Our sorting floors move filled totes between belt stations with hand trolleys, and we can't staff the peaks.
We want a battery-driven floor robot with a powered conveyor on top that collects one tote and delivers it by itself.

1. Volume: 300 a year, at a middle price. It must earn its keep, but it needn't be the cheapest.
2. Load: one folding tote, 530 x 366 x 325 mm, up to 30 kg gross, carried with its long side along the direction of travel.
3. Stations: their belts stand 650 mm above the floor, give or take 5 mm. The robot stops beside one and takes or gives the tote on either side, within 2 s.
4. Travel: at least 2.5 m/s loaded. It must turn on the spot inside a free circle of 1,000 mm.
5. Floor: level, dry indoor concrete with steps of up to 5 mm at the joints. Printed code labels on the floor mark the routes.
6. Energy: 48 V, four hours between charges at an average draw of 150 W.
7. Chargers: we keep ours (54.6 V, 15 A). The robot backs onto two contacts on its centre line, 90 and 126 mm above the floor.
8. Mass: no more than 90 kg empty.
9. Knocks: 1,000 N against the lower front edge, and 500 N against the front end of the conveyor top.
10. Safety: it works in a fenced zone to ISO 3691-4, whose gates report their state by safe radio. It must stop by itself for an obstacle ahead, have a stop control within reach, and leave no place at the conveyor where a finger is drawn in.
11. Service: one person can move a dead robot, and worn drive wheels are changed on site.
12. Maker: a medium-sized machine builder with machining, sheet-metal and welding shops. Outside suppliers offer castings, extrusions, plastic and rubber mouldings, coatings, circuit boards and standard drive parts.

# The design

## What the loads ask

I estimate 70 kg empty and calculate with 80 kg, so 110 kg loaded. A stop at 2 m/s² needs 110 x 2 = 220 N, or 110 N at each of two driven tyres. From 3 m/s that takes 9 / (2 x 2) = 2.25 m and frees 0.5 x 110 x 9 = 495 J.

The tote's centre lies about 0.81 m up and the robot's own about 0.28 m. Braking therefore tips forward with 2 x (30 x 0.81 + 80 x 0.28) = 93 N m. This moment limits how much weight the driven wheels may take.

## Choices that set the layout

| Question | Taken | Rejected | Why |
|---|---|---|---|
| Turning | Two driven wheels on the centre line, four castors | Fixed axle at one end, steered wheel at the other | With the axle 210 mm off centre, the far corner sweeps √(566² + 273²) = 628 mm, a circle of 1.26 m |
| Wheel suspension | Straight vertical slide | Trailing arm of 120 mm | With its pivot at axle height, braking changes the tyre load by 110 x 95 / 120 = 87 N |
| Conveyor | One belt across the deck, on five rollers | Bare driven rollers | At the same 144 mm pitch, 94 mm gaps stay open to hands |
| Belt drive | Motor inside an end roller | 60 mm gearmotor between the strands | The strands are 50 mm apart |
| Belt tension | Elastic belt on fixed centres | Tail roller adjusted in service | Its gap to the deck's edge would change with each adjustment |

All stations have one height, so no lift is needed. Four posts carry the deck, with the belt's top at 651 mm. The deck is 712 x 632 mm. Cutting its corners by 43 mm brings the turning circle from 952 to 897 mm.

## Grip without lifting the castors

Each wheel drive rides on two 12 mm shafts in four ball bushes, with 7.5 mm of travel each way. Two springs press it down. Each is 1.8 mm wire with 12 coils, about 2 N/mm, compressed 36.5 mm for some 75 N. With about 60 N of drive weight the tyre carries 210 N, and 180 to 240 N over the travel.

The castors carry the other 1,079 - 420 = 659 N. Trailing, the front pair touches the floor 190 mm ahead of centre, which holds 125 N m against the 93 N m of braking. With 300 N on each tyre only 91 N m would remain, and the rear castors would lift.

The price is grip. A full stop asks a friction of 110 / 210 = 0.52, and 0.61 with the wheel at its lowest.

## Wheel drive

- **Need:** 110 N x 0.095 m = 10.5 N m a wheel.
- **Motor and gearbox:** 1.27 N m through 10:1 gives 12.7 N m, used as 12 rated and 30 peak. The gearbox is rated for 40 N m.
- **Speed:** 300 rpm on a 190 mm tyre is 3.0 m/s.
- **Bushes:** braking and the wheel's 49 mm overhang load the worst one with about 200 N, against 410 N.

The gearbox lies inside the wheel, so the rim unscrews from its hub and the drive stays in place.

## Belt and finger gaps

The 540 mm belt gives 0.5 N/mm at 1 %. Stretched 2.2 %, it pulls 594 N a strand. The drum motor's peak pull is 7.5 / 0.027 = 278 N. At the long end of the belt's tolerance a strand keeps an estimated 460 N, at the short end 730 N. Two strands of 730 N put 1,460 x 536 / 8 = 98 N m into an end roller of 50 x 2.5 mm tube, or 23 MPa.

A bead under one belt edge runs in roller grooves and guides the belt both ways. Jack screws push the tail roller to the ends of its slots and release it only for a belt change. Both end rollers therefore keep 2.6 mm between belt and deck rail. A sheet guard closes the deck from below.

Between belt and deck frame, a 16 mm slit along each belt edge would let a finger reach the rollers. An acetal strip fills it, 2 mm from the belt and 1 mm below its top, so that totes pass. The roller ends stand only 2 mm below the belt's top, too little for a strip above them, so it is cut out round them with 1.5 mm of play. This leaves a mouth of 20 x 8 mm at each inner roller, where the belt stands at most 25 - √(25² - 10²) = 2.1 mm off the roller. At the end rollers the mouth runs on outward, where the belt lies on the roller. There the roller's bare end keeps √(25.5² + 15²) - 25 = 4.6 mm to the rail. Ears on the deck rails close the slit's ends from outside. For a belt change the strips come off before the tail roller is released.

A tote travels 499 mm to leave the deck. At 1 m/s, reached at 2 m/s², that takes 0.75 s.

## Stopping, and what nobody watches

A safety scanner looks forward through a slot 107 mm above the floor. With 0.24 s of delay (0.72 m), 2.25 m of braking, 0.13 m of overhang and 0.1 m of tolerance, a stop needs 3.2 m. On the spring brakes alone, 8 N m a wheel, braking takes 495 / (2 x 8 / 0.095) = 2.9 m and the stop 3.9 m. The field is 4.6 m. The motors do the braking, and a regulator absorbs what the battery can't take (780 W for 2 s, against 495 J). Spring brakes hold at standstill and take over if the supply fails.

The deck's rear stands 48 mm beyond the rubber safety edge, and nothing on board watches it. I accept this because of the fence. Torque is allowed only while the gates report shut, and reversing is held to 0.1 m/s. A safety edge along the deck's rear must also stop it on touch, should someone be shut in; its place beside the rear stop button and a way down for its two cores are to be worked out, as the stop plug's four pins are taken. It can't shield them from a turn, which at the relay's limit of 180° a second swings the rear corners at 0.45 x 3.14 = 1.4 m/s. So once a gate has opened, torque must stay off until someone outside has seen the zone empty and reset the fence.

## Pieces and how they are made

At 300 a year, most pieces suit laser-cut sheet and machining without dedicated tools.

| Pieces | Material | Process | What it asks of the shape |
|---|---|---|---|
| Base plate, cross walls, castor bridges, lugs | Mild steel S235, 6, 3 and 4 mm | Laser, folding, welding | Tabs locate the pieces; the plate's threads and dowel holes follow welding |
| Posts | S235 tube, 40 x 25 x 2 | Sawn, milled, welded | Windows for cables |
| Deck frames, rails, housings | Steel DC01, 2.5 and 2 mm | Laser, folding, powder coat | Clinch nuts where sheet is too thin for threads |
| Board tray, deck stays, belt guard | Aluminium 5052-H32, 2 and 1.5 mm | Laser, folding | Reliefs where a fold ends inside the sheet |
| Body shells | ABS, 4 mm | Vacuum forming, routing | 1.2° draft, round edges |
| Wheel slides and feet | Aluminium 6061-T6 | Milling | Paired bores cut in one set-up |
| Rims, roller tubes, three axles | Aluminium 6061-T6 | Turning | Round sections |
| Tail axle | Steel 11SMnPb30 | Turning | Spots for the jack screws |
| Tyres | TPU | Moulded onto the rims | Key grooves |
| Bumper bands | Aluminium 6063-T6 | Bent flat bar | Wide arcs |
| Edge strips | Acetal (POM), 10 mm | Sawing, milling | Pockets for the roller ends, open to one side |

Motors, gearboxes, drum motor, belt, castors, bearings, battery, scanner, camera and drivers are bought.

## Leads that must part

The deck's four leads run inside the posts and part at M12 connectors under the top cover. Any two differ in pin count or coding, so none fits another's socket. Leads to the sprung motors hang in slack bows. The battery stands low between the rear castors, and the code camera looks down at the turning centre.

## Assembly and service

1. Weld, drill and coat the chassis; fit the castors with shims that bring them into one plane.
2. Screw the braking regulator behind the front wall, then lower the bench-built wheel drives, so that their dowels enter the base plate; add the other electrics, tray and battery.
3. Bolt on the post portals, then fit wheels, side walls, bumper and shells.
4. Build and wire the deck on the bench, drop its plugs down the posts and bolt it on.
5. Couple the plugs and fit the centre covers.

For a wheel change, shells, covers and side wall come off and the deck's two leads on that side and the side wall's own are unplugged; then eight screws come out. On a dead robot, one nut on each drive, run down, lifts the tyre so that the robot rolls on its castors.

## Check against the brief

| Target | Verdict |
|---|---|
| 300 a year, middle price | Processes suit the volume; not costed: price and payback are to be worked out |
| Tote, 30 kg | Met: 540 mm belt, 682 mm between guides; 30 kg on one inner roller puts 150 N x 18 mm / 143 mm³ = 19 MPa into its axle's ends, of about 240 |
| 650 ± 5 mm, either side, 2 s | Time met: 0.75 s; at 651 mm a tote climbs up to 6 mm between belts, to be tested |
| 2.5 m/s | Met at 48 V: 3.0 m/s; at the battery's lowest 40 V about 3.0 x 40 / 48 = 2.5 m/s, to be tested; if it falls short, the cut-off must rise |
| 1,000 mm circle | Met as modelled: 897 mm; to be worked out again with the support feet and the rear deck edge |
| 5 mm steps | 7.5 mm of wheel travel; to be tested at speed, with the camera's reading of the floor codes |
| Four hours at 150 W | Met on energy while new: 720 Wh against 600; at 600 / 720 = 83 % of its capacity the battery must be replaced; the draw itself to be tested |
| Charger contacts | Heights met: 90 and 126 mm; they lie 6 mm behind the rear safety edge, and the rear stop button reaches 76 mm past them 0.6 m up, so the chargers' reach and the room above them are to be tested; the battery's maker must confirm charging at 15 A |
| 90 kg | 70 kg estimated; to be weighed |
| 1,000 N low | To be tested: between the lugs the band leans on the base plate's edge after 0.3 mm; a knock at one lug bends it with 12.5 N m / 80 mm³ = 156 MPa |
| 500 N at the top | Posts hold: 125 N x 405 mm / 1,680 mm³ = 30 MPa, of 235, at their cable windows; dents in the housing to be tested. Tipping missed: a steady 500 N x 0.6 m = 300 N m overturns an empty robot, held by 687 N x 0.19 m = 131 N m. Support feet must widen its stance to over 300 / 687 = 0.44 m behind the centre. That is 0.08 m beyond the deck's rear, so they need a safety edge as well; their exact reach is to be worked out and tested, and may cost room for turning and at the chargers |
| Stop for obstacles | 3.2 m needed, 3.9 m on the spring brakes, 4.6 m watched, but the scanner misses things that hang above its slot, so a second forward sensor must watch from there up to the tote's top; grip and worn brakes to be tested |
| Fence's radio signal | Without it the robot stops; to be tested, together with the reset after an open gate. Conformity with ISO 3691-4 isn't shown: the safety functions' performance levels are to be worked out |
| Stop control, finger traps | Buttons met: from behind, the front one is 0.7 m away, so the rear housing carries a second, in series with it. Finger traps met as modelled: the belt keeps 2.6 mm to the rails, and of the 16 mm slit along each of its edges the strips leave 2 mm, or 3 mm when the belt's bead lies at one side of its grooves. At the roller ends 8 to 9 mm stay open, above gaps of at most 4.6 mm |
| Moving a dead robot, wheel change | Provided; effort and time to be tested |

Weak spots: the grip needed at the lowest wheel position, the unwatched rear, and stability when pushed. An empty, braked robot begins to lift its castors at about (687 - 420) x 0.19 / 0.6 = 85 N at deck height when pushed from behind, and at 67 N from the side. How far the support feet must also reach forward and sideways is to be worked out.

## Open points

The model that follows still lacks these parts, and its release waits for all of them:

- support feet with their safety edge
- safety edge along the deck's rear
- upper forward sensor

design.py (build123d, millimetres) builds the pieces and their assembly, and ends with product, the parts list, where each made piece names the folder of its shop programs. Its other words: bodies: what moves as one, the first standing still; joins: how the copies of a body hold; joints: a tree, each at 0 in the pose drawn; stops: copies that meet at the end of a range; couples: gears, screws, belts and cables; rolls: how it runs on the floor; springs: their two ends; cables: drawn only; order: each copy with the way it comes from, and how far; show: about six seconds of the product at work; along: threaded on before the wire is fixed; carries: the load of its use; yearly: how many are made in a year; spec: the ratings, loads, sizes and flows of such a product; drives: what moves each axis; tools: tool points with their payload; tolerances: datums, sizes and fits that matter, by piece. Part 1 of 4:

FILE: design.py
"""Tote-sorting floor robot: differential drive, raised cross-belt deck.

+X is forward, the belt runs along Y. Frame plates and covers have the robot's datum as their origin (the floor under
its turning centre); the other pieces have theirs on their own seat or axis.
"""
import functools
import math

from build123d import *


UP, DOWN, FORE, AFT, LEFT, RIGHT = (0, 0, 1), (0, 0, -1), (1, 0, 0), (-1, 0, 0), (0, 1, 0), (0, -1, 0)
BOTH = (1, -1)
ON_BASE = (Align.CENTER, Align.CENTER, Align.MIN)
CLEAR = {3: 3.4, 4: 4.5, 5: 5.5, 6: 6.6, 8: 9}  # clearance holes, ISO 273 medium
CLINCH = {4: (7.9, 2, 5.4), 5: (8.7, 2, 6.4), 6: (11, 4, 8.7)}  # self-clinching nuts: body, its height, hole in the sheet
LEAD_IN = 0.5
SKIN_T, HOUSING_T, DECK_T, FRAME_T, LUG_T, PLATE_T = 1.5, 2, 2.5, 3, 4, 6  # sheet thicknesses

# ---- shells and centre band
BODY_HALF, BODY_R, BODY_CORNER = 296, 327, 40  # a square whose corners are cut by a circle
BODY_TOP, NOSE_TOP, SKIRT_Z = 256, 224, 54.5
SLOPE_X, SLOPE_BLEND, EDGE_R = 142, 100, 12
SHELL_X = 98  # the shells' open ends
SHELL_T = 4
SHELL_DRAFT = 1.2  # degrees, on the sides and the top toward the nose
SEAM = 1.5
SIDE_Y = BODY_HALF - SHELL_T  # the face that shells and side covers are screwed to
COVER_HALF, COVER_SEAM_Y, COVER_SCREW_Y = SHELL_X - SEAM, 233, 222
COVER_LIP = 20
SCREW_ZS, COVER_SCREW_X, SHELL_SCREW_X = (85, 184), 89, 105
SHELL_TOP_SCREW = (122, 234)
LAND_X = SHELL_SCREW_X + 7  # the side walls' ends, on which the shells seat
SCAN_Z, SCAN_SLOT, SCAN_HALF = 107, 17, 255
ROUT_R = 4
PEEP_Z, PEEP_W, PEEP_H = 72, 16, 17  # window for the scanner's status lamp
NOSE_NOTCH_W, NOSE_NOTCH_H = 124, 6
WINDOW_W, WINDOW_H, WINDOW_Z = 116, 78, 173
RECESS_W, RECESS_H, RECESS_DROP = 52, 28, 3
BEZEL_PAD, BEZEL_FLANGE, BEZEL_DEPTH, BEZEL_DRAFT = 2.5, 3.5, 8, 1
BEZEL_SEAM_Y, BEZEL_SEAM_W, BEZEL_SEAM_DEPTH, RECESS_BEVEL = 26, 0.8, 0.5, 2
DIMPLE_X, DIMPLE_Y = 49, 21
BEZEL_STUDS, STUD_L = [(x, y) for x in (-65, 65) for y in (-28, 28)], 12
ROCKER_X, RESET_X, RELEASE_X, RESET_D = -18, 0, 18, 12  # main switch, reset button and the brake release's key switch on the far side
KEY_D, KEY_FLATS, KEY_HEAD, KEY_HEAD_H, KEY_LOCK_D, KEY_BODY_L, KEY_TAB_END = 12, 10.5, 15, 3, 8, 17, 21
INSET_W, INSET_H, INSET_SCREW_X, DISPLAY_LEAD_X = 78, 40, 33, 17  # display or switch plate behind the recess

# ---- bumper
PLATE_TOP = 29
BAND_T, BAND_TOP = 6, 54
BAND_H, BAND_PLAY = 30, 0.3  # it reaches down round the base plate, whose edge takes a knock
BAND_OUT = BAND_T - SHELL_T  # the bright edge outside the shells
SPLIT, BAND_SINK_D = 0.5, 9.2  # half the gap between the bands, countersink for ISO 10642 M4
END_BLOCK_L, END_BLOCK_H, END_BLOCK_T = 29.5, 25, 10
EDGE_T, EDGE_H, BUMPER_Z = 10, 24, BAND_TOP - END_BLOCK_H / 2
END_SCREWS = [(9, BUMPER_Z + s * 7.5) for s in BOTH]
EDGE_LEAD_Y, EDGE_LEAD_HOLE = -64, 5
LUG_W, LUG_H, LUG_AT = 30, 33, 100
LUG_SEATS = [((SIDE_Y, s * LUG_AT, BUMPER_Z), FORE) for s in BOTH] + [((LUG_AT, s * SIDE_Y, BUMPER_Z), (0, s, 0)) for s in BOTH]

# ---- chassis
WALL_X, WALL_HALF, WALL_TOP, WALL_LEDGE_X, WALL_LEDGE_HALF = 108, 244, 215, 82, 122
WALL_FACE = WALL_X + FRAME_T
EAR_W, EAR_X, EAR_TOP = 26, 130, BODY_TOP - SHELL_T
TONGUE_W, TONGUE_RELIEF = 30, 4  # the cross wall's tongue under the middle of the shell
REST_W, REST_H = 40, 37  # rests at both ends of the battery
# Whatever is welded to the base plate stands in it on tabs: walls and rests in round holes, bridges and lugs in notches.
TAB_L, TAB_HOLE, WALL_TAB, WALL_TAB_Y, REST_TAB, REST_TAB_Y, NOTCH_TAB, NOTCH_PLAY = 5, 8.7, 8, 200, 7.6, 12, 16, 0.15
CASE_Y, CASE_Z, CASE_SPAN = 125, 166, 124  # drivers, converter and computer on the cross walls
RELAY_Y, RELAY_Z, RELAY_SPAN = -32, 145, 94
CONTACTOR_Y, CONTACTOR_Z, CONTACTOR_SPAN = 34, 165, 54
SHUNT_Z, SHUNT_SPAN = 100, 104  # the braking regulator, behind the front wall
CASE_SCREWS = [(s * CASE_Y + e * CASE_SPAN / 2, CASE_Z) for s in BOTH for e in BOTH]
SHUNT_SCREWS = [(0, SHUNT_Z + e * SHUNT_SPAN / 2) for e in BOTH]
SWITCHGEAR_SCREWS = [(RELAY_Y, RELAY_Z + e * RELAY_SPAN / 2) for e in BOTH] + [(CONTACTOR_Y, CONTACTOR_Z + e * CONTACTOR_SPAN / 2) for e in BOTH]
WALL_PORT_Y, WALL_PORT_Z, WALL_PORT_D = CASE_Y, 86, 25
SIDE_FOOT_SCREWS = [(-55, 276.5), (55, 276.5)]
CASTOR_X, CASTOR_Y = 210, 150
CASTOR_D, CASTOR_W, CASTOR_H, CASTOR_TRAIL = 65, 25, 88, 20
CASTOR_PLATE, CASTOR_T, CASTOR_HUB, CASTOR_RACE, CASTOR_RACE_H, CASTOR_AXLE = (67, 77), 2.5, 32, 50, 9, 8
CASTOR_SCREWS = [(a * 25.75, b * 30.75) for a in BOTH for b in BOTH]
CASTOR_WELL_D = 112
CASTORS = [(a * CASTOR_X, b * CASTOR_Y) for a in BOTH for b in BOTH]
SHIM_T = 1  # picked from 0.5 to 1.5 on the surface plate, so that the four castors stand in one plane
BRIDGE_T, BRIDGE_W, BRIDGE_SEAT_HALF, BRIDGE_LEG_W, BRIDGE_NECK, BRIDGE_HALF, BRIDGE_TAP_Y = 4, 72, 40, 44, 50, 60, 45
BRIDGE_Z = CASTOR_H + SHIM_T
BRIDGE_TOP = BRIDGE_Z + BRIDGE_T
CAMERA_WELL_D = 110
CLIP_Z, CLIP_BASE, CLIP_BORE, PLATE_CLIP_X, RAIL_CLIP_X, SIDE_CLIP_Y = 17.5, 16, 7, 75, 200, 236  # cable clips
DECK_PLUG_X, DECK_PLUG_D, DECK_PLUG_L, DECK_PLUG_NOSE, DECK_PLUG_AT = 32, 14.5, 36, 8, 8  # M12 connectors, where the deck's leads part from the base
DECK_PINS = {"sensor": 8, "power": 4, "stop": 4, "bus": 5}  # front left, rear left, front right, rear right
DECK_INSERT_D, DECK_PIN_D, DECK_PIN_L, DECK_PIN_CIRCLE = 8, 1, 6, 5.5
EARTH_AT, EARTH_T = (0, -110), 2

# ---- wheel drives. Lengths along the axle count outward from the slide's outer face.
# Each wheel rides straight up and down on two shafts, so neither driving nor braking changes its load of 210 N.
# With shells, covers and side wall off, a wheel slides off its hub along the base plate's slot and lifts out between the posts.
WHEEL_D, WHEEL_W, TRACK, TYRE_T = 190, 40, 420, 8
AXLE_Z = WHEEL_D / 2
RIM_D, RIM_WELL_D, RIM_WEB = WHEEL_D - 2 * TYRE_T, 158, 12
RIM_KEY_W, RIM_KEY_DEPTH, RIM_KEY_AT = 4, 2, 9  # two grooves key the tyre to its rim
SLIDE_T, SLIDE_FACE_Y, SLIDE_RING_D, SLIDE_HALF, SLIDE_LOW, SLIDE_HIGH, SLIDE_KNEE, SLIDE_CREST = 28, 175, 116, 82, -36, 43.5, 50, 10
SLIDE_Y = SLIDE_FACE_Y - SLIDE_T / 2
WHEEL_MID = TRACK / 2 - SLIDE_FACE_Y
TRAVEL = 7.5  # the wheel follows the floor so far up and down
GEAR_RATIO = 10
GEAR_PILOT_D, GEAR_PILOT_L, GEAR_FLANGE_D, GEAR_FLANGE_T, GEAR_PCD = 82, 8, 112, 10, 98
HUB_FLANGE_D, HUB_FLANGE_AT, HUB_SEAT, HUB_D, HUB_END, HUB_PCD = 128, 12, 22, 96, 52, 112
HUB_BEARING, HUB_BEARINGS_AT, HUB_SEAL_W = (60, 78, 10), (19, 34), 7
MOTOR_SIDE, MOTOR_L, MOTOR_FLANGE_T, MOTOR_PILOT, MOTOR_PCD, MOTOR_SHAFT = 60, 125, 7, 50, 70, 14  # 60 mm servo flange
MOTOR_SOCKETS = (55, 107, 81)  # power, encoder, brake: behind the flange
SHAFT_X, SHAFT_D, SHAFT_L, SHAFT_PLAY, SHAFT_TAP = 68, 12, 150, 0.02, 16
BUSH_D, BUSH_L, BUSH_GAP, BUSH_SHOULDER, BUSH_SHOULDER_D = 21, 30, 16, 4, 14  # ball bushes 12 x 21 x 30, in H7 bores
SPACER_D, SPACER_WALL = 20, 2
BUSH_Z = AXLE_Z + SLIDE_LOW + BUSH_SHOULDER
FOOT_H, FOOT_FLOOR, FOOT_HALF, FOOT_GAP_HALF, FOOT_BACK, FOOT_BAR, FOOT_TOE, FOOT_CORNER = 19, 6, 98, 54, -37, 15, 27, 30
FOOT_SCREWS = [(a * x, y) for a in BOTH for x, y in ((56, -29), (90, 19))]
FOOT_DOWELS = [(a * 88, -3) for a in BOTH]
DOWEL_D, DOWEL_L, DOWEL_IN, DOWEL_FIT = 5, 12, 7, 0.02
YOKE_L, YOKE_W, YOKE_T, YOKE_HOLE = 160, 25, 10, 8
YOKE_Z = PLATE_TOP + FOOT_FLOOR + SHAFT_L
YOKE_TOP = YOKE_Z + YOKE_T
SPRING_OD, SPRING_WIRE, SPRING_COILS, SPRING_FREE = 18, 1.8, 12, 80
SPRING_WASHER, WIDE_WASHER = (13, 24, 2.5), (6.4, 18, 1.6)  # ISO 7089 M12, ISO 7093 M6
SPRING_Z = BUSH_Z + 2 * BUSH_L + BUSH_GAP + SPRING_WASHER[2]
SPRING_FITTED = YOKE_Z - SPRING_Z
# A threaded rod carries a buffer on each side of the yoke. Run down, its top nut lifts the wheel, and a dead robot rolls on its castors.
BUFFER_D, BUFFER_BORE, BUFFER_H = 15, 5.5, 12
ROD_D, ROD_L, ROD_IN, ROD_NUT_H = 6, 80, 14, 5.2
BUFFER_ZS = (YOKE_Z - TRAVEL - BUFFER_H, YOKE_TOP + TRAVEL)
ROD_SEAT = BUFFER_ZS[0] - ROD_NUT_H
PLATE_SLOTS = [(160, 186, 235), (142, 186, 269), (70, 144, 235)]  # length, from, to: for the wheel, its way off the hub, and the slide's ring

# ---- electrics in the base
TRAY_T, TRAY_Z, TRAY_HALF_X, TRAY_LIP_X, TRAY_PORT_X, TRAY_PORT_D = 2, 160, 80, 96, 61, 14
TRAY_SCREWS = [(a * 90, b * 100) for a in BOTH for b in BOTH]
STANDOFF_L, STANDOFF_D, BOARD_T, BOARD_HOLE, BOARD_INSET = 10, 4.2, 1.6, 3.2, 5
BOARD_Z = TRAY_Z + STANDOFF_L
POWER_BOARD, POWER_Y, FUSE_Y, FUSE_PEG_D = (120, 90), 68, 9, 2.4
CONTROL_BOARD, CONTROL_Y = (120, 100), -62
POWER_PLUGS = {"battery plus": (-48, -27), "battery minus": (-48, -11), "to contactor": (48, -27), "from contactor": (48, -11),
               "left wheel": (42, 30), "right wheel": (23, 30), "regulator": (8, 30), "precharge": (-14, 30), "roller": (-32, 30), "converter": (-46, 30)}
CONTROL_PLUGS = {"left wheel": (50, 31), "relay": (50, 10), "right wheel": (50, -11), "battery": (-50, 31), "converter": (-50, 10), "computer": (-50, -11), "roller": (-50, -31),
                 "camera": (-30, 42), "reset": (-12, 42), "main switch": (12, 42), "sensors": (32, 42), "display": (-20, -42)}
CAMERA_SIDE, CAMERA_H = 62, 40
CAMERA_SCREWS = [(a * 24, b * 24) for a in BOTH for b in BOTH]
SCANNER_X, SCANNER_SIDE, SCANNER_Z = 245, 80, 40
SCANNER_BACK = SCANNER_X - SCANNER_SIDE / 2
SCANNER_SCREWS = [(b * 25, z) for b in BOTH for z in (54, 84)]
SCANNER_SOCKET_Y, SCANNER_SOCKET_Z, PLUG_L = 11, 69, 10  # M12 sockets of scanner and camera
SCANNER_FOOT_SCREWS = [(182, b * 22) for b in BOTH]
BATTERY_X, BATTERY_L, BATTERY_W, BATTERY_H, BATTERY_STEP, BATTERY_PLAY = -182.5, 132, 120, 190, 24, 1.5
REST_XS = [BATTERY_X + s * (BATTERY_L / 2 + BATTERY_PLAY + LUG_T / 2) for s in BOTH]
STRAP_W, PAD_T, PAD_SQUEEZE = 40, 8, 2.5
STRAP_Z = PLATE_TOP + BATTERY_H + PAD_T - PAD_SQUEEZE
CHARGE_FOOT_SCREWS = [(-270, b * 32) for b in BOTH]
CONTACT_L, CONTACT_W, CONTACT_T, CONTACT_PITCH, CONTACT_SCREW_Y = 60, 20, 6, 36, 18
SLEEVE_D, SLEEVE_L, SLEEVE_FIT = 8, 10, 0.05  # brass sleeves, pressed in flush with the contacts' seats, carry the screws' clamp and the current
CHARGE_SIDE, CHARGE_T, CHARGE_Z, CHARGE_SCREW_AT = 100, 9.8, 108, 41  # the plate is faced thinner than the sleeves are long, so no clamp bears on plastic
SLEEVE_Z = CHARGE_T - SLEEVE_L
CHARGE_X = CHARGE_T - BODY_HALF

# ---- posts
POST_W, POST_D, POST_X, POST_Y = 40, 25, 118, 258.5
POST_WALL = 2
POST_VENT_Z, POST_VENT_D = 282, 4.5
POST_PORT_Z, POST_PORT_W, POST_PORT_H, PORT_D = YOKE_TOP + CLIP_Z, 16, 44, 16  # cable ways; an M12 plug turns out through the post's window
POST_PLATE, POST_SCREW_X = (84, 41), 32
POSTS = [(a * POST_X, b * POST_Y) for a in BOTH for b in BOTH]
POST_SCREWS = [(x + e * POST_SCREW_X, y) for x, y in POSTS for e in BOTH]
PANEL_Z, PANEL_H, PANEL_D = 412, 140, 38

# ---- deck
DECK_Z, DECK_TOP, GUIDE_TOP = 568, 640, 672
DECK_HALF_X, DECK_HALF_Y, DECK_CORNER = 356, 316, 43
WEB_X, GUIDE_X, GUIDE_HALF = 286, 341, 284
GUIDE_EASE = 12
WEB_FACE = WEB_X + DECK_T
DECK_BEND_R = 2
RAIL_TOP = 609
RAIL_INNER_Y, RAIL_LIP_TOP, RAIL_TONGUE_X = 232, 588, 312
RAIL_SCREWS = [(302, 248), (302, 272)]
FLANGE_Z = DECK_Z + DECK_T
HOUSING_SCREWS = [(328, y) for y in (-200, 0, 200)]
GUIDE_SCREWS = [(x, b * 270) for x in (302, 326) for b in BOTH]
CAP_SCREW = (302, 301)
CORNER_SLOT_Z, CORNER_SLOT_H, CORNER_SLOT_FLAT, CORNER_SLOT_SLANT = 581, 12, 17, 29
CORNER_SENSOR, CORNER_SENSOR_PITCH = (319, 295), 22
EYE_X, EYE_Y, EYE_Z = 348.5, 257, 662
EYE_PITCH, EYE_LEAD_Y, SENSOR_TAP = 12, 215, 9
ROLLER_D, ROLLER_HALF, ROLLER_PITCH, ROLLER_Z = 50, 276, 144, 624
DRUM_Y, *IDLER_YS = [k * ROLLER_PITCH for k in range(-2, 3)]
TAIL_Y = IDLER_YS[-1]  # at both end rollers the belt runs 2.6 from the rail's edge, too close for a finger
GUARD_HALF_X, GUARD_HALF_Y, GUARD_LIP = RAIL_TONGUE_X, RAIL_INNER_Y - SEAM, 15  # closes the deck under the return strand
GUARD_SCREWS = [(RAIL_SCREWS[0][0], y) for y in (-180, 0, 180)]
STAY_Y, STAY_W, STAY_H = 60, 40, 21  # two stays between the frames
STAY_SCREWS = [(e * 9, 625) for e in BOTH]
BELT_W, BELT_T = 540, 2
BELT_TOP = ROLLER_Z + ROLLER_D / 2 + BELT_T
# A strip on each guide closes the slit between belt and frame. It is cut out round the rollers' ends
STRIP_X, STRIP_HALF, STRIP_TOP, STRIP_BACK, STRIP_GAP, STRIP_MOUTH = (272, 310), 313, BELT_TOP - 1, ROLLER_HALF + 2, 1.5, 10
STRIP_SCREWS, STRIP_SEAT = [(302, b * y) for y in (80, 240) for b in BOTH], DECK_TOP + 6
BEAD_X, BEAD_W, BEAD_H, GROOVE_W, GROOVE_D = 262, 6, 4, 8, 40  # the belt's K6 guide bead and its groove in each roller
TUBE_WALL, TUBE_SEAT_D, END_FLANGE, END_L, END_RECESS_D, END_RECESS, END_SHOULDER_D, END_HOLLOW_D, END_WEB = 2.5, 45.6, 22, 16, 42, 3, 31, 34, 3
DUST_CAP_D, DUST_CAP_T, DUST_CAP_GAP, DUST_CAP_SLEEVE = 41, 2, 0.7, 21
DUST_CAP_L, DUST_CAP_BORE = WEB_X - ROLLER_HALF + END_RECESS - 0.3, 16.9  # pushed onto the axle, it stands still between bearing and frame
ROLLER_BEARING, AXLE_D, TAIL_D, AXLE_TAP, AXLE_PLAY = (17, 35, 10), 20, 22, 16, 0.02  # 6003 with C3 play, as its outer ring is pressed in
AXLE_FLOAT = 0.3  # between each bearing and the axle's shoulder, so that the two bearings are never braced against each other
AXLE_SHOULDER = ROLLER_HALF - END_RECESS - ROLLER_BEARING[2] - AXLE_FLOAT
STUB_D, STUB_FLAT, STUB_PLAY, STUB_L, TAIL_STUB_L, TAIL_FLOAT = 12, 5, 0.15, 2.2, 15, 0.25  # the axles' ends in the frames
DRUM_THREAD, DRUM_FLATS, DRUM_STUB = 12, 10, 14
# The belt is elastic and runs on fixed centres: two jack screws push the tail roller out to the ends of its slots, and let it back only for a change of belt.
# That stretches it 2.2 %, 590 N a strand (460 to 730 over its length's tolerance of 0.5 %); the drum's peak pull of 278 N needs 320
SLACK_OFF, TAKE_BAR, TAKE_LUG_Y, TAKE_LUG_L, TAKE_LUG_SCREWS = 30, (12, 16), 240, 53, (-9, -39)
TAKE_X = WEB_FACE + TAKE_BAR[0] / 2
JACK_L, JACK_TIP_D, JACK_IN, JACK_SPOT_D, DRILL_POINT = 60, 4, 2.5, 5.5, 118  # each jack screw's tip stands in a drilled spot of the axle
JACK_SPOT_CONE = JACK_SPOT_D / 2 / math.tan(math.radians(DRILL_POINT / 2))
JACK_SPOT = JACK_IN - JACK_SPOT_CONE * (1 - JACK_TIP_D / JACK_SPOT_D)  # deep at its full diameter
DECK_CASE_Y, DECK_CASE_Z, DECK_CASE_SPAN, DECK_PORT_Z = -75, 600, 104, 588
STOP_Z, STOP_D, STOP_HEAD, STOP_RISE, STOP_DISC, STOP_WINDOW_D = 603, 16, 30, 23, 45, 47
STOP_PLATE = (70, 54)  # behind the round window
STOP_TRAVEL, STOP_DISC_T = 4, 1
STOP_COLLAR_D, STOP_COLLAR_H, STOP_STEP_D, STOP_STEP_H = 26, 5.5, 32, 2

# ---- the tote on the belt
TOTE_L, TOTE_W, TOTE_H, TOTE_BASE_H, TOTE_RIM_H = 530, 366, 325, 22, 62
TOTE_AT, TOTE_SKEW = (-56, -22), -1.6
TOTE_KNUCKLES, TOTE_LUGS, TOTE_END_LUGS, TOTE_BOSSES = (-200, 0, 200), (-235, -63, 63, 235), (-126, -78, 78, 126), (-34, 0, 34)
TOTE_GROOVE_H, TOTE_STACK_L, TOTE_STACK_H, TOTE_GRIP_R, TOTE_GRIP_H = 7, 85, 8, 150, 15


def on(point, out=UP):
    """The place whose z axis points out of a face at that point."""
    return Plane(origin=point, z_dir=out).location


def drill(points, way, d, depth):
    """Holes that start at the points and run that way."""
    with Locations(*[on(p, way) for p in points]):
        Cylinder(d / 2, depth, align=ON_BASE, mode=Mode.SUBTRACT)


def block(x, y, z, mode=Mode.ADD):
    """A box between two values on each axis."""
    with Locations((min(x), min(y), min(z))):
        Box(abs(x[1] - x[0]), abs(y[1] - y[0]), abs(z[1] - z[0]), align=Align.MIN, mode=mode)


def nut_holes(seats, d, t):
    """Holes for clinch nuts; seats: (point, way out) on the face that each nut sits on."""
    for point, out in seats:
        drill([point], -Vector(out), CLINCH[d][2], t)


def level(points, z):
    return [(x, y, z) for x, y in points]


def circle_of(d, count, start=0):
    return [(d / 2 * math.cos(a), d / 2 * math.sin(a)) for a in (math.radians(start + 360 * k / count) for k in range(count))]


def mirrored(half):
    """A whole outline from the half that lies right of its vertical axis."""
    return [*half, *[(-u, v) for u, v in reversed(half)]]


def outline(plane, points, r=0):
    """A polygon, with rounded corners if r is given."""
    with BuildSketch(plane) as sketch:
        Polygon(*points, align=None)
        if r:
            fillet(sketch.vertices(), r)
    return sketch.sketch


def folded(plane, line, t, r):
    """The section of a bent sheet: one face follows line, the metal lies on its left, r is the inside radius of each bend."""
    points = [Vector(p) for p in line]
    lefts = [Vector(0, 0, 1).cross(b - a).normalized() for a, b in zip(points, points[1:])]
    others = [p + (a + b) * (t / (1 + a.dot(b))) for p, a, b in zip(points, [lefts[0], *lefts], [*lefts, lefts[-1]])]
    with BuildSketch(plane) as sketch:
        Polygon(*[(p.X, p.Y) for p in (*points, *reversed(others))], align=None)
        for k, radius in enumerate(r if isinstance(r, tuple) else [r] * (len(points) - 2), 1):
            outer, inner = (points[k], others[k]) if lefts[k - 1].cross(lefts[k]).Z > 0 else (others[k], points[k])
            fillet(sketch.vertices().sort_by_distance(outer)[0], radius + t)
            fillet(sketch.vertices().sort_by_distance(inner)[0], radius)
    return sketch.sketch


def plan(grow, z=0):
    """The base seen from above, grown outward from the shells' skin."""
    with BuildSketch(Plane.XY.offset(z)) as sketch:
        Rectangle(2 * (BODY_HALF + grow), 2 * (BODY_HALF + grow))
        Circle(BODY_R + grow, mode=Mode.INTERSECT)
        fillet(sketch.vertices(), BODY_CORNER + grow)
    return sketch.sketch


def board_holes(size):
    return [(a * (size[0] / 2 - BOARD_INSET), b * (size[1] / 2 - BOARD_INSET)) for a in (-1, 0, 1) for b in BOTH]


BOARD_SCREWS = [(x, y + at) for size, at in ((POWER_BOARD, POWER_Y), (CONTROL_BOARD, CONTROL_Y)) for x, y in board_holes(size)]
CORNER_SCREWS = [(CORNER_SENSOR[0] + u, b * (CORNER_SENSOR[1] + v)) for b in BOTH for u, v in circle_of(CORNER_SENSOR_PITCH, 2, -45)]
EYE_SCREWS = [(EYE_X, b * EYE_Y + e * EYE_PITCH / 2) for b in BOTH for e in BOTH]
CHARGE_SCREWS = [(a * CHARGE_SCREW_AT, b * CHARGE_SCREW_AT) for a in BOTH for b in BOTH]
CONTACT_SCREWS = [(a * CONTACT_SCREW_Y, b * CONTACT_PITCH / 2) for a in BOTH for b in BOTH]
CAP_SCREWS = [(CAP_SCREW[0], s * CAP_SCREW[1]) for s in BOTH]

# Sheet that is thinner than its screw has a clinch nut
WALL_NUTS = [*[((WALL_X, y, z), AFT) for y, z in CASE_SCREWS], *[((x, y, WALL_TOP - FRAME_T), DOWN) for x, y in TRAY_SCREWS if x > 0],
             *[((SHELL_TOP_SCREW[0], s * SHELL_TOP_SCREW[1], EAR_TOP - FRAME_T), DOWN) for s in BOTH]]
SWITCHGEAR_NUTS = [*[((WALL_X, y, z), AFT) for y, z in SWITCHGEAR_SCREWS], *[((WALL_FACE, y, z), FORE) for y, z in SHUNT_SCREWS]]
SIDE_FLANGE_Z = BODY_TOP - SKIN_T - FRAME_T
SIDE_NUTS = [*[((a * x, SIDE_Y - FRAME_T, z), RIGHT) for a in BOTH for x in (COVER_SCREW_X, SHELL_SCREW_X) for z in SCREW_ZS], ((0, COVER_SCREW_Y, SIDE_FLANGE_Z), DOWN)]
CASTOR_NUTS = [(p, UP) for p in level(CASTOR_SCREWS, BRIDGE_T)]
CHARGE_NUTS = [((CHARGE_X + FRAME_T, y, CHARGE_Z + z), FORE) for y, z in CHARGE_SCREWS]
POST_NUTS = [((x, y, FLANGE_Z), UP) for x, y in POST_SCREWS if y > 0]
FRAME_NUTS = [*[((WEB_X, DECK_CASE_Y + e * DECK_CASE_SPAN / 2, DECK_CASE_Z), AFT) for e in BOTH], *[(p, DOWN) for p in level(GUIDE_SCREWS + CAP_SCREWS + STRIP_SCREWS, DECK_TOP - SKIN_T - DECK_T)],
              *[(p, UP) for p in level(HOUSING_SCREWS + GUARD_SCREWS, FLANGE_Z + DECK_T)]]
RAIL_NUTS = [((x, s * y, FLANGE_Z + DECK_T), UP) for x, y in RAIL_SCREWS for s in BOTH]
STAY_NUTS = [((a * (WEB_X - SKIN_T), y, z), (-a, 0, 0)) for a in BOTH for y, z in STAY_SCREWS]


# ================================================================ shells and covers
LEAN = math.tan(math.radians(SHELL_DRAFT))
POST_NOTCH = (POST_W + 2 * SEAM + 12, POST_D + 2 * SEAM)  # open toward the top cover
POST_NOTCH_X = POST_X + POST_W / 2 + SEAM - POST_NOTCH[0] / 2
FRONT_OPENINGS = [(SCAN_Z, 2 * SCAN_HALF, SCAN_SLOT, ROUT_R), (PEEP_Z, PEEP_W, PEEP_H, ROUT_R), (SKIRT_Z, NOSE_NOTCH_W, 2 * NOSE_NOTCH_H, ROUT_R)]
REAR_OPENINGS = [(CHARGE_Z - 10, CHARGE_SIDE + 2 * SEAM, CHARGE_SIDE + 2 * SEAM + 20, ROUT_R + SEAM)]  # for the charging plate


def shell_side(x):
    return BODY_HALF + (LAND_X - x) * LEAN


def shell_top(x):
    return BODY_TOP + (EAR_X - x) * LEAN


@functools.cache
def shell_body(inset, start=SHELL_X, bottom=SKIRT_Z):
    """The solid under one shell's skin, or inset from it."""
    fall, nose, far = math.atan2(shell_top(SLOPE_X) - NOSE_TOP, BODY_HALF - SLOPE_X), BODY_HALF - inset, BODY_R + 10
    knee = SLOPE_X - inset * math.tan((fall + math.radians(SHELL_DRAFT)) / 2)
    top = shell_top(knee) - inset
    with BuildPart() as body:
        with BuildSketch(Plane.XY.offset(bottom)) as above:
            Polygon(*[(x, s * (shell_side(x) - inset)) for x, s in ((start, -1), (nose, -1), (nose, 1), (start, 1))], align=None)
            Circle(BODY_R - inset, mode=Mode.INTERSECT)
            fillet(above.vertices().filter_by(lambda v: v.X > start + 1), BODY_CORNER - inset)
        extrude(amount=BODY_TOP)
        with BuildSketch(Plane.XZ) as side:
            Polygon((start, bottom), (far, bottom), (far, top - (far - knee) * math.tan(fall)), (knee, top), (start, shell_top(start) - inset), align=None)
            fillet(side.vertices().sort_by_distance((knee, top))[0], SLOPE_BLEND - inset)
        extrude(amount=far, both=True, mode=Mode.INTERSECT)
        rim = body.edges().filter_by(lambda e: e.bounding_box().min.Z > NOSE_TOP - 10 and e.center().X > start + 1 and (abs(e.center().Y) > 1 or e.center().X > BODY_HALF - 10))
        fillet(rim, EDGE_R - inset)
    return body.part


def shell(openings):
    """A formed shell with post notches, screw holes, and openings (z, width, height, corner radius) in its nose."""
    with BuildPart() as piece:
        add(shell_body(0))
        add(shell_body(SHELL_T, SHELL_X - 5, SKIRT_Z - 5), mode=Mode.SUBTRACT)
        with BuildSketch(Plane.XY.offset(BODY_TOP)):
            with Locations(*[(POST_NOTCH_X, s * POST_Y) for s in BOTH]):
                RectangleRounded(*POST_NOTCH, ROUT_R)
        extrude(amount=2 * SHELL_T, both=True, mode=Mode.SUBTRACT)
        for s in BOTH:
            drill([(SHELL_SCREW_X, s * (BODY_HALF + 1), z) for z in SCREW_ZS], (0, -s, 0), CLEAR[5], SHELL_T + 2)
            drill([(SHELL_TOP_SCREW[0], s * SHELL_TOP_SCREW[1], BODY_TOP + 1)], DOWN, CLEAR[5], SHELL_T + 2)
        with BuildSketch(Plane.YZ.offset(SLOPE_X)):
            for z, width, height, r in openings:
                with Locations((0, z)):
                    RectangleRounded(width, height, r)
        extrude(amount=BODY_R, mode=Mode.SUBTRACT)
    return piece.part


def make_front_shell():
    return shell(FRONT_OPENINGS)


def make_rear_shell():
    return shell(REAR_OPENINGS)


def make_top_cover():
    low = BODY_TOP - COVER_LIP
    with BuildPart() as cover:
        extrude(folded(Plane.XZ, [(COVER_HALF, low), (COVER_HALF, BODY_TOP), (-COVER_HALF, BODY_TOP), (-COVER_HALF, low)], SKIN_T, SKIN_T), amount=COVER_SEAM_Y - 0.5, both=True)
        drill([(0, s * COVER_SCREW_Y, BODY_TOP) for s in BOTH], DOWN, CLEAR[5], SKIN_T)
    return cover.part


def make_side_cover():
    face = SIDE_Y + SKIN_T
    with BuildPart() as cover:
        extrude(folded(Plane.YZ, [(face, SKIRT_Z), (face, BODY_TOP), (COVER_SEAM_Y + 0.5, BODY_TOP)], SKIN_T, EDGE_R - SKIN_T), amount=COVER_HALF, both=True)
        with BuildSketch(Plane.XZ.offset(-face)):
            with Locations((0, WINDOW_Z)):
                RectangleRounded(WINDOW_W, WINDOW_H, 3)
        extrude(amount=SKIN_T, mode=Mode.SUBTRACT)
        drill([(a * COVER_SCREW_X, face, z) for a in BOTH for z in SCREW_ZS], RIGHT, CLEAR[5], SKIN_T)
    return cover.part


def bezel_recess():
    """The opening, drafted toward the front."""
    with BuildPart() as recess:
        with BuildSketch(Plane.XY.offset(BEZEL_PAD)):
            with Locations((0, -RECESS_DROP)):
                RectangleRounded(RECESS_W, RECESS_H, 1)
        extrude(amount=-BEZEL_PAD - BEZEL_DEPTH, taper=BEZEL_DRAFT)
    return recess.part


def make_bezel():
    with BuildPart() as bezel:
        with BuildSketch():  # flange behind the side wall
            RectangleRounded(WINDOW_W + 26, WINDOW_H + 8, 5)
        extrude(amount=-BEZEL_FLANGE, taper=BEZEL_DRAFT)
        with BuildSketch(Plane.XY.offset(-BEZEL_FLANGE)):
            RectangleRounded(WINDOW_W - 2 - 2 * BEZEL_PAD, WINDOW_H - 2 - 2 * BEZEL_PAD, 1)
        extrude(amount=BEZEL_FLANGE, taper=BEZEL_DRAFT, mode=Mode.SUBTRACT)
        with BuildSketch():
            RectangleRounded(WINDOW_W - 2, WINDOW_H - 2, 3)
        extrude(amount=BEZEL_PAD, taper=BEZEL_DRAFT)
        with BuildSketch():  # the recess's wall, and bosses for the plate behind it
            with Locations((0, -RECESS_DROP)):
                RectangleRounded(RECESS_W + 4, RECESS_H + 4, 3)
                with Locations(*[(a * INSET_SCREW_X, 0) for a in BOTH]):
                    Circle(3)
        extrude(amount=-BEZEL_DEPTH, taper=BEZEL_DRAFT)
        floor = bezel.faces().filter_by(lambda f: abs(f.center().Z) < 0.01 and f.normal_at().Z < -0.9)[0]
        fillet(floor.edges(), 0.6)
        add(bezel_recess(), mode=Mode.SUBTRACT)
        chamfer(bezel.faces().sort_by(Axis.Z)[-1].inner_wires()[0].edges(), RECESS_BEVEL)
        block((-WINDOW_W, WINDOW_W), (BEZEL_SEAM_Y, BEZEL_SEAM_Y + BEZEL_SEAM_W), (BEZEL_PAD - BEZEL_SEAM_DEPTH, BEZEL_PAD), Mode.SUBTRACT)
        drill(level(BEZEL_STUDS, 0), DOWN, CLEAR[4], BEZEL_FLANGE)
        drill([(a * INSET_SCREW_X, -RECESS_DROP, -BEZEL_DEPTH) for a in BOTH], UP, 2.3, BEZEL_DEPTH + 0.7)
        drill([(a * DIMPLE_X, DIMPLE_Y, BEZEL_PAD) for a in BOTH], DOWN, 4, 0.8)  # the two dimples under the seam
    return bezel.part


def make_switch_plate():
    with BuildPart() as plate:
        with BuildSketch():
            RectangleRounded(INSET_W, INSET_H, 3)
            with Locations(*[(a * INSET_SCREW_X, 0) for a in BOTH]):
                Circle(CLEAR[3] / 2, mode=Mode.SUBTRACT)
            with Locations((ROCKER_X, 0)):
                Rectangle(13, 19.2, mode=Mode.SUBTRACT)  # cut-out of a 21 x 15 rocker switch
            with Locations((RESET_X, 0)):
                Circle(RESET_D / 2 + 0.15, mode=Mode.SUBTRACT)
        extrude(amount=-SKIN_T)
        with BuildSketch():  # two flats hold the key switch against the key's turn
            with Locations((RELEASE_X, 0)):
                Circle(KEY_D / 2 + 0.15)
                Rectangle(KEY_FLATS + 0.3, 2 * KEY_D, mode=Mode.INTERSECT)
        extrude(amount=-SKIN_T, mode=Mode.SUBTRACT)
    return plate.part


# ================================================================ bumper
def make_bumper_band():
    with BuildPart() as band:
        extrude(plan(BAND_OUT, BAND_TOP), amount=-BAND_H)
        extrude(plan(-SHELL_T, BAND_TOP), amount=-BAND_H, mode=Mode.SUBTRACT)
        split(bisect_by=Plane.YZ.offset(SPLIT))
        with Locations(*[on(Vector(p) + Vector(out) * BAND_T, out) for p, out in LUG_SEATS]):
            CounterSinkHole(CLEAR[4] / 2, BAND_SINK_D / 2, BAND_T, 90)
        drill([(SIDE_Y, EDGE_LEAD_Y, BUMPER_Z)], FORE, EDGE_LEAD_HOLE, BAND_T)
        for s in BOTH:
            drill([(x, s * SIDE_Y, z) for x, z in END_SCREWS], (0, s, 0), 4, BAND_T)
    return band.part


def make_end_block():
    with BuildPart() as piece:
        with BuildSketch():
            with Locations((END_BLOCK_L / 2 + 0.25, 0)):
                RectangleRounded(END_BLOCK_L, END_BLOCK_H, 1)
            with Locations(*[(x, z - BUMPER_Z) for x, z in END_SCREWS]):
                Circle(CLEAR[4] / 2, mode=Mode.SUBTRACT)
        extrude(amount=END_BLOCK_T)
    return piece.part


def make_band_lug():
    with BuildPart() as lug:
        with BuildSketch():
            with Locations((0, PLATE_TOP + LUG_H / 2 - BUMPER_Z)):
                RectangleRounded(LUG_W, LUG_H, 2)
            with Locations((0, PLATE_TOP - BUMPER_Z)):
                Rectangle(NOTCH_TAB, 2 * TAB_L)
            Circle(4 / 2, mode=Mode.SUBTRACT)
        extrude(amount=-LUG_T)
    return lug.part


# ================================================================ chassis
def make_base_plate():
    notch, lug_back = NOTCH_TAB + 2 * NOTCH_PLAY, SIDE_Y - LUG_T - NOTCH_PLAY
    feet = lambda points: [(x, s * (SLIDE_Y + y), PLATE_TOP) for s in BOTH for x, y in points]
    with BuildPart() as plate:
        extrude(plan(-SHELL_T - BAND_PLAY, PLATE_TOP), amount=-PLATE_T)
        with BuildSketch(Plane.XY.offset(PLATE_TOP)):
            Circle(CAMERA_WELL_D / 2)
            with Locations(*CASTORS):
                Circle(CASTOR_WELL_D / 2)
                Rectangle(notch, 2 * (BRIDGE_HALF + NOTCH_PLAY))
            for length, near, far in PLATE_SLOTS:
                with Locations(*[(0, s * (near + far) / 2) for s in BOTH]):
                    RectangleRounded(length, far - near, 6)
            with PolarLocations(lug_back, 4):
                with Locations(*[(0, s * LUG_AT) for s in BOTH]):
                    Rectangle(2 * LUG_T, notch, align=(Align.MIN, Align.CENTER))
            with Locations(*[(a * (WALL_X + FRAME_T / 2), s * WALL_TAB_Y) for a in BOTH for s in BOTH], *[(x, s * REST_TAB_Y) for x in REST_XS for s in BOTH]):
                Circle(TAB_HOLE / 2)
        extrude(amount=-PLATE_T, mode=Mode.SUBTRACT)
        drill(level(POST_SCREWS, PLATE_TOP) + feet(FOOT_SCREWS), DOWN, 6, PLATE_T)
        drill(level([(x, s * y) for x, y in SIDE_FOOT_SCREWS for s in BOTH] + SCANNER_FOOT_SCREWS + CHARGE_FOOT_SCREWS + [EARTH_AT], PLATE_TOP), DOWN, 6, PLATE_T)
        drill(feet([(a * SHAFT_X, 0) for a in BOTH]), DOWN, 13, PLATE_T)  # room for the heads of the shafts' screws
        drill(feet(FOOT_DOWELS), DOWN, DOWEL_D + 0.05, PLATE_T)
    return plate.part


def make_cross_wall():
    ear_y, dip, ledge_y = WALL_HALF - EAR_W, WALL_TOP - 15, TONGUE_W / 2 + TONGUE_RELIEF
    with BuildPart() as wall:
        half = [(WALL_HALF - 12, PLATE_TOP), (WALL_HALF - 12, PLATE_TOP + 14), (WALL_HALF, PLATE_TOP + 26), (WALL_HALF, dip), (WALL_LEDGE_HALF, dip)]
        extrude(outline(Plane.YZ.offset(WALL_X), mirrored(half)), amount=FRAME_T, dir=FORE)
        with BuildSketch(Plane.YZ.offset(WALL_X)):
            with Locations((0, EAR_TOP)):
                RectangleRounded(TONGUE_W, EAR_TOP - CASE_Z, 4, align=(Align.CENTER, Align.MAX))
            with Locations(*[(s * WALL_TAB_Y, PLATE_TOP) for s in BOTH]):
                Rectangle(WALL_TAB, 2 * TAB_L)
        extrude(amount=FRAME_T)
        for s in BOTH:  # ledges under the tray, ears under the shell's top
            ledge = folded(Plane.XZ.offset(s * (ledge_y + WALL_LEDGE_HALF) / 2), [(WALL_FACE, dip), (WALL_FACE, WALL_TOP), (WALL_LEDGE_X, WALL_TOP)], FRAME_T, FRAME_T)
            extrude(ledge, amount=(WALL_LEDGE_HALF - ledge_y) / 2, both=True)
            extrude(folded(Plane.XZ.offset(s * (ear_y + EAR_W / 2)), [(EAR_X, EAR_TOP), (WALL_X, EAR_TOP), (WALL_X, dip)], FRAME_T, FRAME_T), amount=EAR_W / 2, both=True)
        with BuildSketch(Plane.YZ.offset(WALL_X)):
            with Locations(*[(s * WALL_PORT_Y, WALL_PORT_Z) for s in BOTH]):
                Circle(WALL_PORT_D / 2)
            with Locations(*[(s * 186, WALL_PORT_Z) for s in BOTH]):
                RectangleRounded(76, 64, 12)
            with Locations(*[(s * 56, 62) for s in BOTH]):
                RectangleRounded(60, 44, 12)
            with Locations(*[(s * CASE_Y, CASE_Z - 8) for s in BOTH]):  # air to the backs of the cases
                RectangleRounded(92, 56, 12)
        extrude(amount=FRAME_T, mode=Mode.SUBTRACT)
        nut_holes(WALL_NUTS + SWITCHGEAR_NUTS, 4, FRAME_T)
    return wall.part


def make_rest():
    with BuildPart() as rest:
        with BuildSketch(Plane.YZ):
            RectangleRounded(REST_W, REST_H, 2, align=(Align.CENTER, Align.MIN))
            with Locations(*[(s * REST_TAB_Y, 0) for s in BOTH]):
                Rectangle(REST_TAB, 2 * TAB_L)
        extrude(amount=LUG_T / 2, both=True)
    return rest.part


def make_castor_bridge():
    foot = PLATE_TOP - BRIDGE_Z
    line = [(BRIDGE_HALF, foot - TAB_L), (BRIDGE_HALF, BRIDGE_T), (-BRIDGE_HALF, BRIDGE_T), (-BRIDGE_HALF, foot - TAB_L)]
    seat = [(BRIDGE_LEG_W / 2, -BRIDGE_NECK), (BRIDGE_W / 2, -BRIDGE_SEAT_HALF), (BRIDGE_W / 2, BRIDGE_SEAT_HALF), (BRIDGE_LEG_W / 2, BRIDGE_NECK)]
    with BuildPart() as bridge:
        extrude(folded(Plane.YZ, line, BRIDGE_T, BRIDGE_T), amount=BRIDGE_LEG_W / 2, both=True)
        extrude(outline(Plane.XY, mirrored(seat)), amount=BRIDGE_T, dir=UP)
        for a in BOTH:  # leaves a tab under each leg
            block((a * NOTCH_TAB / 2, a * BRIDGE_W), (-BRIDGE_HALF, BRIDGE_HALF), (foot - TAB_L, foot), Mode.SUBTRACT)
        nut_holes(CASTOR_NUTS, 6, BRIDGE_T)
        drill([(0, s * BRIDGE_TAP_Y, 0) for s in BOTH], UP, 4, BRIDGE_T)
    return bridge.part


def make_castor_shim():
    with BuildPart() as shim:
        with BuildSketch():
            RectangleRounded(*CASTOR_PLATE, 6)
            Circle(CASTOR_RACE / 2, mode=Mode.SUBTRACT)
            with Locations(*CASTOR_SCREWS):
                Circle(CLEAR[6] / 2, mode=Mode.SUBTRACT)
        extrude(amount=SHIM_T)
    return shim.part


def make_side_wall():
    top = BODY_TOP - SKIN_T
    with BuildPart() as wall:
        line = [(SIDE_FOOT_SCREWS[0][1] - 11, PLATE_TOP), (SIDE_Y, PLATE_TOP), (SIDE_Y, top), (COVER_SCREW_Y - 10, top)]
        extrude(folded(Plane.YZ, line, FRAME_T, (FRAME_T, EDGE_R - FRAME_T)), amount=LAND_X, both=True)
        half = [(72, 0), (72, 62), (LAND_X, 74), (LAND_X, 200), (76, 226), (40, 232), (40, BODY_TOP)]
        extrude(outline(Plane.XZ, mirrored(half)), amount=BODY_R, both=True, mode=Mode.INTERSECT)
        with BuildSketch(Plane.XZ.offset(-SIDE_Y)):
            with Locations((0, WINDOW_Z)):
                RectangleRounded(WINDOW_W - 1, WINDOW_H - 1, 3)
            with Locations((0, 88)):
                RectangleRounded(112, 56, 12)
        extrude(amount=FRAME_T, mode=Mode.SUBTRACT)
        nut_holes(SIDE_NUTS, 4, FRAME_T)
        drill([(x, SIDE_Y, WINDOW_Z + z) for x, z in BEZEL_STUDS], RIGHT, 4, FRAME_T)
        drill(level(SIDE_FOOT_SCREWS, PLATE_TOP), UP, CLEAR[6], FRAME_T)
    return wall.part


def make_board_tray():
    lip = WALL_TOP
    line = [(-TRAY_LIP_X, lip), (-TRAY_HALF_X, lip), (-TRAY_HALF_X, TRAY_Z), (TRAY_HALF_X, TRAY_Z), (TRAY_HALF_X, lip), (TRAY_LIP_X, lip)]
    with BuildPart() as tray:
        extrude(folded(Plane.XZ, line, TRAY_T, TRAY_T), amount=WALL_LEDGE_HALF, both=True)
        drill(level(TRAY_SCREWS, lip), UP, CLEAR[5], TRAY_T)
        drill(level(CAMERA_SCREWS, TRAY_Z), UP, CLEAR[4], TRAY_T)
        drill([(a * TRAY_PORT_X, 0, TRAY_Z) for a in BOTH], UP, TRAY_PORT_D, TRAY_T)
        drill(level(BOARD_SCREWS, TRAY_Z), UP, STANDOFF_D, TRAY_T)
    return tray.part


def make_scanner_bracket():
    with BuildPart() as bracket:
        line = [(SCANNER_FOOT_SCREWS[0][0] - 12, PLATE_TOP), (SCANNER_BACK, PLATE_TOP), (SCANNER_BACK, SCANNER_Z + 54)]
        extrude(folded(Plane.XZ, line, FRAME_T, FRAME_T), amount=35, both=True)
        drill([(SCANNER_BACK, y, z) for y, z in SCANNER_SCREWS], AFT, CLEAR[5], FRAME_T)
        with BuildSketch(Plane.YZ.offset(SCANNER_BACK)):
            with Locations((0, SCANNER_SOCKET_Z)):
                SlotCenterToCenter(2 * SCANNER_SOCKET_Y, 20)
        extrude(amount=-FRAME_T, mode=Mode.SUBTRACT)
        drill(level(SCANNER_FOOT_SCREWS, PLATE_TOP), UP, CLEAR[6], FRAME_T)
    return bracket.part


def make_charge_bracket():
    with BuildPart() as bracket:
        line = [(CHARGE_X, CHARGE_Z + CHARGE_SIDE / 2), (CHARGE_X, PLATE_TOP), (CHARGE_FOOT_SCREWS[0][0] + 11, PLATE_TOP)]
        extrude(folded(Plane.XZ, line, FRAME_T, FRAME_T), amount=CHARGE_SIDE / 2, both=True)
        with BuildSketch(Plane.YZ.offset(CHARGE_X)):
            with Locations((0, CHARGE_Z)):
                RectangleRounded(CONTACT_L + 8, CONTACT_L + 8, 6)
        extrude(amount=FRAME_T, mode=Mode.SUBTRACT)
        nut_holes(CHARGE_NUTS, 4, FRAME_T)
        drill(level(CHARGE_FOOT_SCREWS, PLATE_TOP), UP, CLEAR[6], FRAME_T)
    return bracket.part


def make_charge_plate():
    with BuildPart() as plate:
        with BuildSketch():
            RectangleRounded(CHARGE_SIDE, CHARGE_SIDE, 4)
        extrude(amount=CHARGE_T)
        drill(level(CHARGE_SCREWS, 0), UP, CLEAR[4], CHARGE_T)
        drill(level(CONTACT_SCREWS, 0), UP, SLEEVE_D - SLEEVE_FIT, CHARGE_T)
    return plate.part


def make_charge_contact():
    with BuildPart() as contact:
        Box(CONTACT_L, CONTACT_W, CONTACT_T, align=ON_BASE)
        drill([(a * CONTACT_SCREW_Y, 0, 0) for a in BOTH], UP, 5, CONTACT_T)
    return contact.part


def make_battery_strap():
    side, screw = BATTERY_W / 2 + 1, CASTOR_Y - BRIDGE_TAP_Y
    line = [(-screw - 10, BRIDGE_TOP), (-side, BRIDGE_TOP), (-side, STRAP_Z), (side, STRAP_Z), (side, BRIDGE_TOP), (screw + 10, BRIDGE_TOP)]
    with BuildPart() as strap:
        extrude(folded(Plane.YZ, line, SKIN_T, SKIN_T), amount=STRAP_W / 2, both=True)
        drill([(0, s * screw, BRIDGE_TOP) for s in BOTH], UP, CLEAR[5], SKIN_T)
    return strap.part


def make_battery_pad():
    with BuildPart() as pad:
        with BuildSketch():
            RectangleRounded(STRAP_W - 4, BATTERY_W - 16, 3)
        extrude(amount=-PAD_T)
    return pad.part


def bare_board(size):
    with BuildPart() as board:
        with BuildSketch():
            RectangleRounded(*size, 3)
            with Locations(*board_holes(size)):
                Circle(BOARD_HOLE / 2, mode=Mode.SUBTRACT)
        extrude(amount=BOARD_T)
    return board.part


def make_power_board():
    with BuildPart() as board:
        add(bare_board(POWER_BOARD))
        drill([(POWER_PLUGS[name][0], FUSE_Y, 0) for name in ("left wheel", "right wheel")], UP, FUSE_PEG_D, BOARD_T)  # for the pegs of the wheels' fuse holders
    return board.part


def make_control_board():
    return bare_board(CONTROL_BOARD)

# ================================================================ wheel drives
def slide_outline():
    """The slide seen along its axle: a ring, a boss for each shaft, and a crest for the stop rod."""
    half = [(SLIDE_HALF, SLIDE_LOW), (SLIDE_HALF, SLIDE_HIGH), (SLIDE_KNEE, SLIDE_HIGH), (SLIDE_CREST, ROD_SEAT - AXLE_Z)]
    with BuildSketch() as sketch:
        Circle(SLIDE_RING_D / 2)
        Polygon(*mirrored(half), align=None)
        fillet(sketch.vertices().filter_by(lambda v: SLIDE_CREST + 1 < abs(v.X) < SLIDE_HALF - 1), 10)
        fillet(sketch.vertices().filter_by(lambda v: abs(v.X) > SLIDE_HALF - 1), 1)
    return sketch.sketch


def make_wheel_slide():
    tops = [(a * SHAFT_X, SLIDE_HIGH, 0) for a in BOTH]
    with BuildPart() as slide:
        extrude(slide_outline(), amount=SLIDE_T / 2, both=True)
        Hole(GEAR_PILOT_D / 2)
        drill(tops, RIGHT, BUSH_D, SLIDE_HIGH - SLIDE_LOW - BUSH_SHOULDER)
        mouths = slide.edges().filter_by(GeomType.CIRCLE).filter_by(lambda e: e.is_closed and e.arc_center.Y > -1)
        chamfer(mouths, LEAD_IN)
        drill(tops, RIGHT, BUSH_SHOULDER_D, SLIDE_HIGH - SLIDE_LOW)
        drill(level(circle_of(GEAR_PCD, 6), -SLIDE_T / 2), UP, CLEAR[5], SLIDE_T)
        drill([(0, ROD_SEAT - AXLE_Z, 0)], RIGHT, ROD_D, ROD_IN + 2)
        drill([(0, ROD_SEAT - AXLE_Z, 0)], RIGHT, ROD_D - 1, ROD_IN + 5)
    return slide.part


def foot_outline():
    """A pad under each shaft, and the bar that joins them below the motor."""
    bar = FOOT_BACK + FOOT_BAR
    half = [(FOOT_HALF - FOOT_CORNER, FOOT_BACK), (FOOT_HALF, FOOT_BACK + FOOT_CORNER), (FOOT_HALF, FOOT_TOE), (FOOT_GAP_HALF, FOOT_TOE), (FOOT_GAP_HALF, bar)]
    with BuildSketch() as sketch:
        Polygon(*mirrored(half), align=None)
        fillet(sketch.vertices().filter_by(lambda v: abs(v.Y - bar) > 1), 3)
        fillet(sketch.vertices().filter_by(lambda v: abs(v.Y - bar) < 1), 10)
    return sketch.sketch


def make_slide_foot():
    seats = [(a * SHAFT_X, 0) for a in BOTH]
    with BuildPart() as foot:
        extrude(foot_outline(), amount=FOOT_H)
        drill(level(seats, FOOT_FLOOR), UP, SHAFT_D + SHAFT_PLAY, FOOT_H)
        chamfer(foot.edges().group_by(Axis.Z)[-1].filter_by(lambda e: e.is_closed), LEAD_IN)
        drill(level(seats + FOOT_SCREWS, 0), UP, CLEAR[6], FOOT_H)
        drill(level(FOOT_DOWELS, 0), UP, DOWEL_D - DOWEL_FIT, DOWEL_IN + 2)
    return foot.part


def make_slide_shaft():  # hardened and ground to h6 as sold
    with BuildPart() as shaft:
        Cylinder(SHAFT_D / 2, SHAFT_L, align=ON_BASE)
        chamfer(shaft.edges().filter_by(GeomType.CIRCLE), LEAD_IN)
        for z, way in ((0, UP), (SHAFT_L, DOWN)):
            drill([(0, 0, z)], way, 6, SHAFT_TAP)
            drill([(0, 0, z)], way, 5, SHAFT_TAP + 4)
    return shaft.part


def make_bush_spacer():
    with BuildPart() as spacer:
        Cylinder(SPACER_D / 2, BUSH_GAP, align=ON_BASE)
        Hole(SPACER_D / 2 - SPACER_WALL)
    return spacer.part


def make_yoke():
    with BuildPart() as yoke:
        Box(YOKE_L, YOKE_W, YOKE_T, align=ON_BASE)
        drill([(a * SHAFT_X, 0, 0) for a in BOTH], UP, CLEAR[6], YOKE_T)
        Hole(YOKE_HOLE / 2)
    return yoke.part


def make_spring():
    with BuildPart() as spring:
        Cylinder(SPRING_OD / 2, SPRING_FITTED, align=ON_BASE)
        Hole(SPRING_OD / 2 - SPRING_WIRE)
    return spring.part


def make_buffer():
    with BuildPart() as buffer:
        Cylinder(BUFFER_D / 2, BUFFER_H, align=ON_BASE)
        Hole(BUFFER_BORE / 2)
    return buffer.part


RIM_SEAT = HUB_SEAT - WHEEL_MID
RIM_SECTION = [(HUB_D / 2 + LEAD_IN, RIM_SEAT), (RIM_WELL_D / 2, RIM_SEAT), (RIM_WELL_D / 2, -WHEEL_W / 2), (RIM_D / 2, -WHEEL_W / 2), (RIM_D / 2, WHEEL_W / 2),
               (RIM_WELL_D / 2, WHEEL_W / 2), (RIM_WELL_D / 2, RIM_SEAT + RIM_WEB), (HUB_D / 2, RIM_SEAT + RIM_WEB), (HUB_D / 2, RIM_SEAT + LEAD_IN)]


def tyre_keys():
    with BuildPart() as keys:
        with BuildSketch(Plane.XZ):
            with Locations(*[(RIM_D / 2, s * RIM_KEY_AT) for s in BOTH]):
                Rectangle(2 * RIM_KEY_DEPTH, RIM_KEY_W)
        revolve(axis=Axis.Z)
    return keys.part


def make_wheel_rim():
    with BuildPart() as rim:
        revolve(outline(Plane.XZ, RIM_SECTION), Axis.Z)
        add(tyre_keys(), mode=Mode.SUBTRACT)
        fillet(rim.edges().filter_by(GeomType.CIRCLE).filter_by(lambda e: abs(e.radius - RIM_WELL_D / 2) < 0.01 and abs(e.center().Z) < WHEEL_W / 2 - 1), 0.8)
        drill(level(circle_of(HUB_PCD, 8), RIM_SEAT), UP, CLEAR[6], RIM_WEB)
    return rim.part


def make_tyre():
    with BuildPart() as tyre:
        Cylinder(WHEEL_D / 2, WHEEL_W)
        fillet(tyre.edges().filter_by(GeomType.CIRCLE), 4)
        Hole(RIM_D / 2)
        add(tyre_keys())
    return tyre.part


# ================================================================ posts
POST_FOOT = PLATE_TOP + PLATE_T
POST_L = DECK_Z - PLATE_T - POST_FOOT


def make_post():
    with BuildPart() as post:
        with BuildSketch():
            RectangleRounded(POST_W, POST_D, 1.5 * POST_WALL)
            RectangleRounded(POST_W - 2 * POST_WALL, POST_D - 2 * POST_WALL, 0.5 * POST_WALL, mode=Mode.SUBTRACT)
        extrude(amount=POST_L)
        drill([(0, -POST_D / 2, POST_VENT_Z - POST_FOOT)], LEFT, POST_VENT_D, POST_D)
        with BuildSketch(Plane.YZ.offset(-POST_W / 2)):  # the window toward the centre band
            with Locations((0, POST_PORT_Z - POST_FOOT)):
                SlotOverall(POST_PORT_H, POST_PORT_W, rotation=90)
        extrude(amount=POST_WALL + 1, mode=Mode.SUBTRACT)
    return post.part
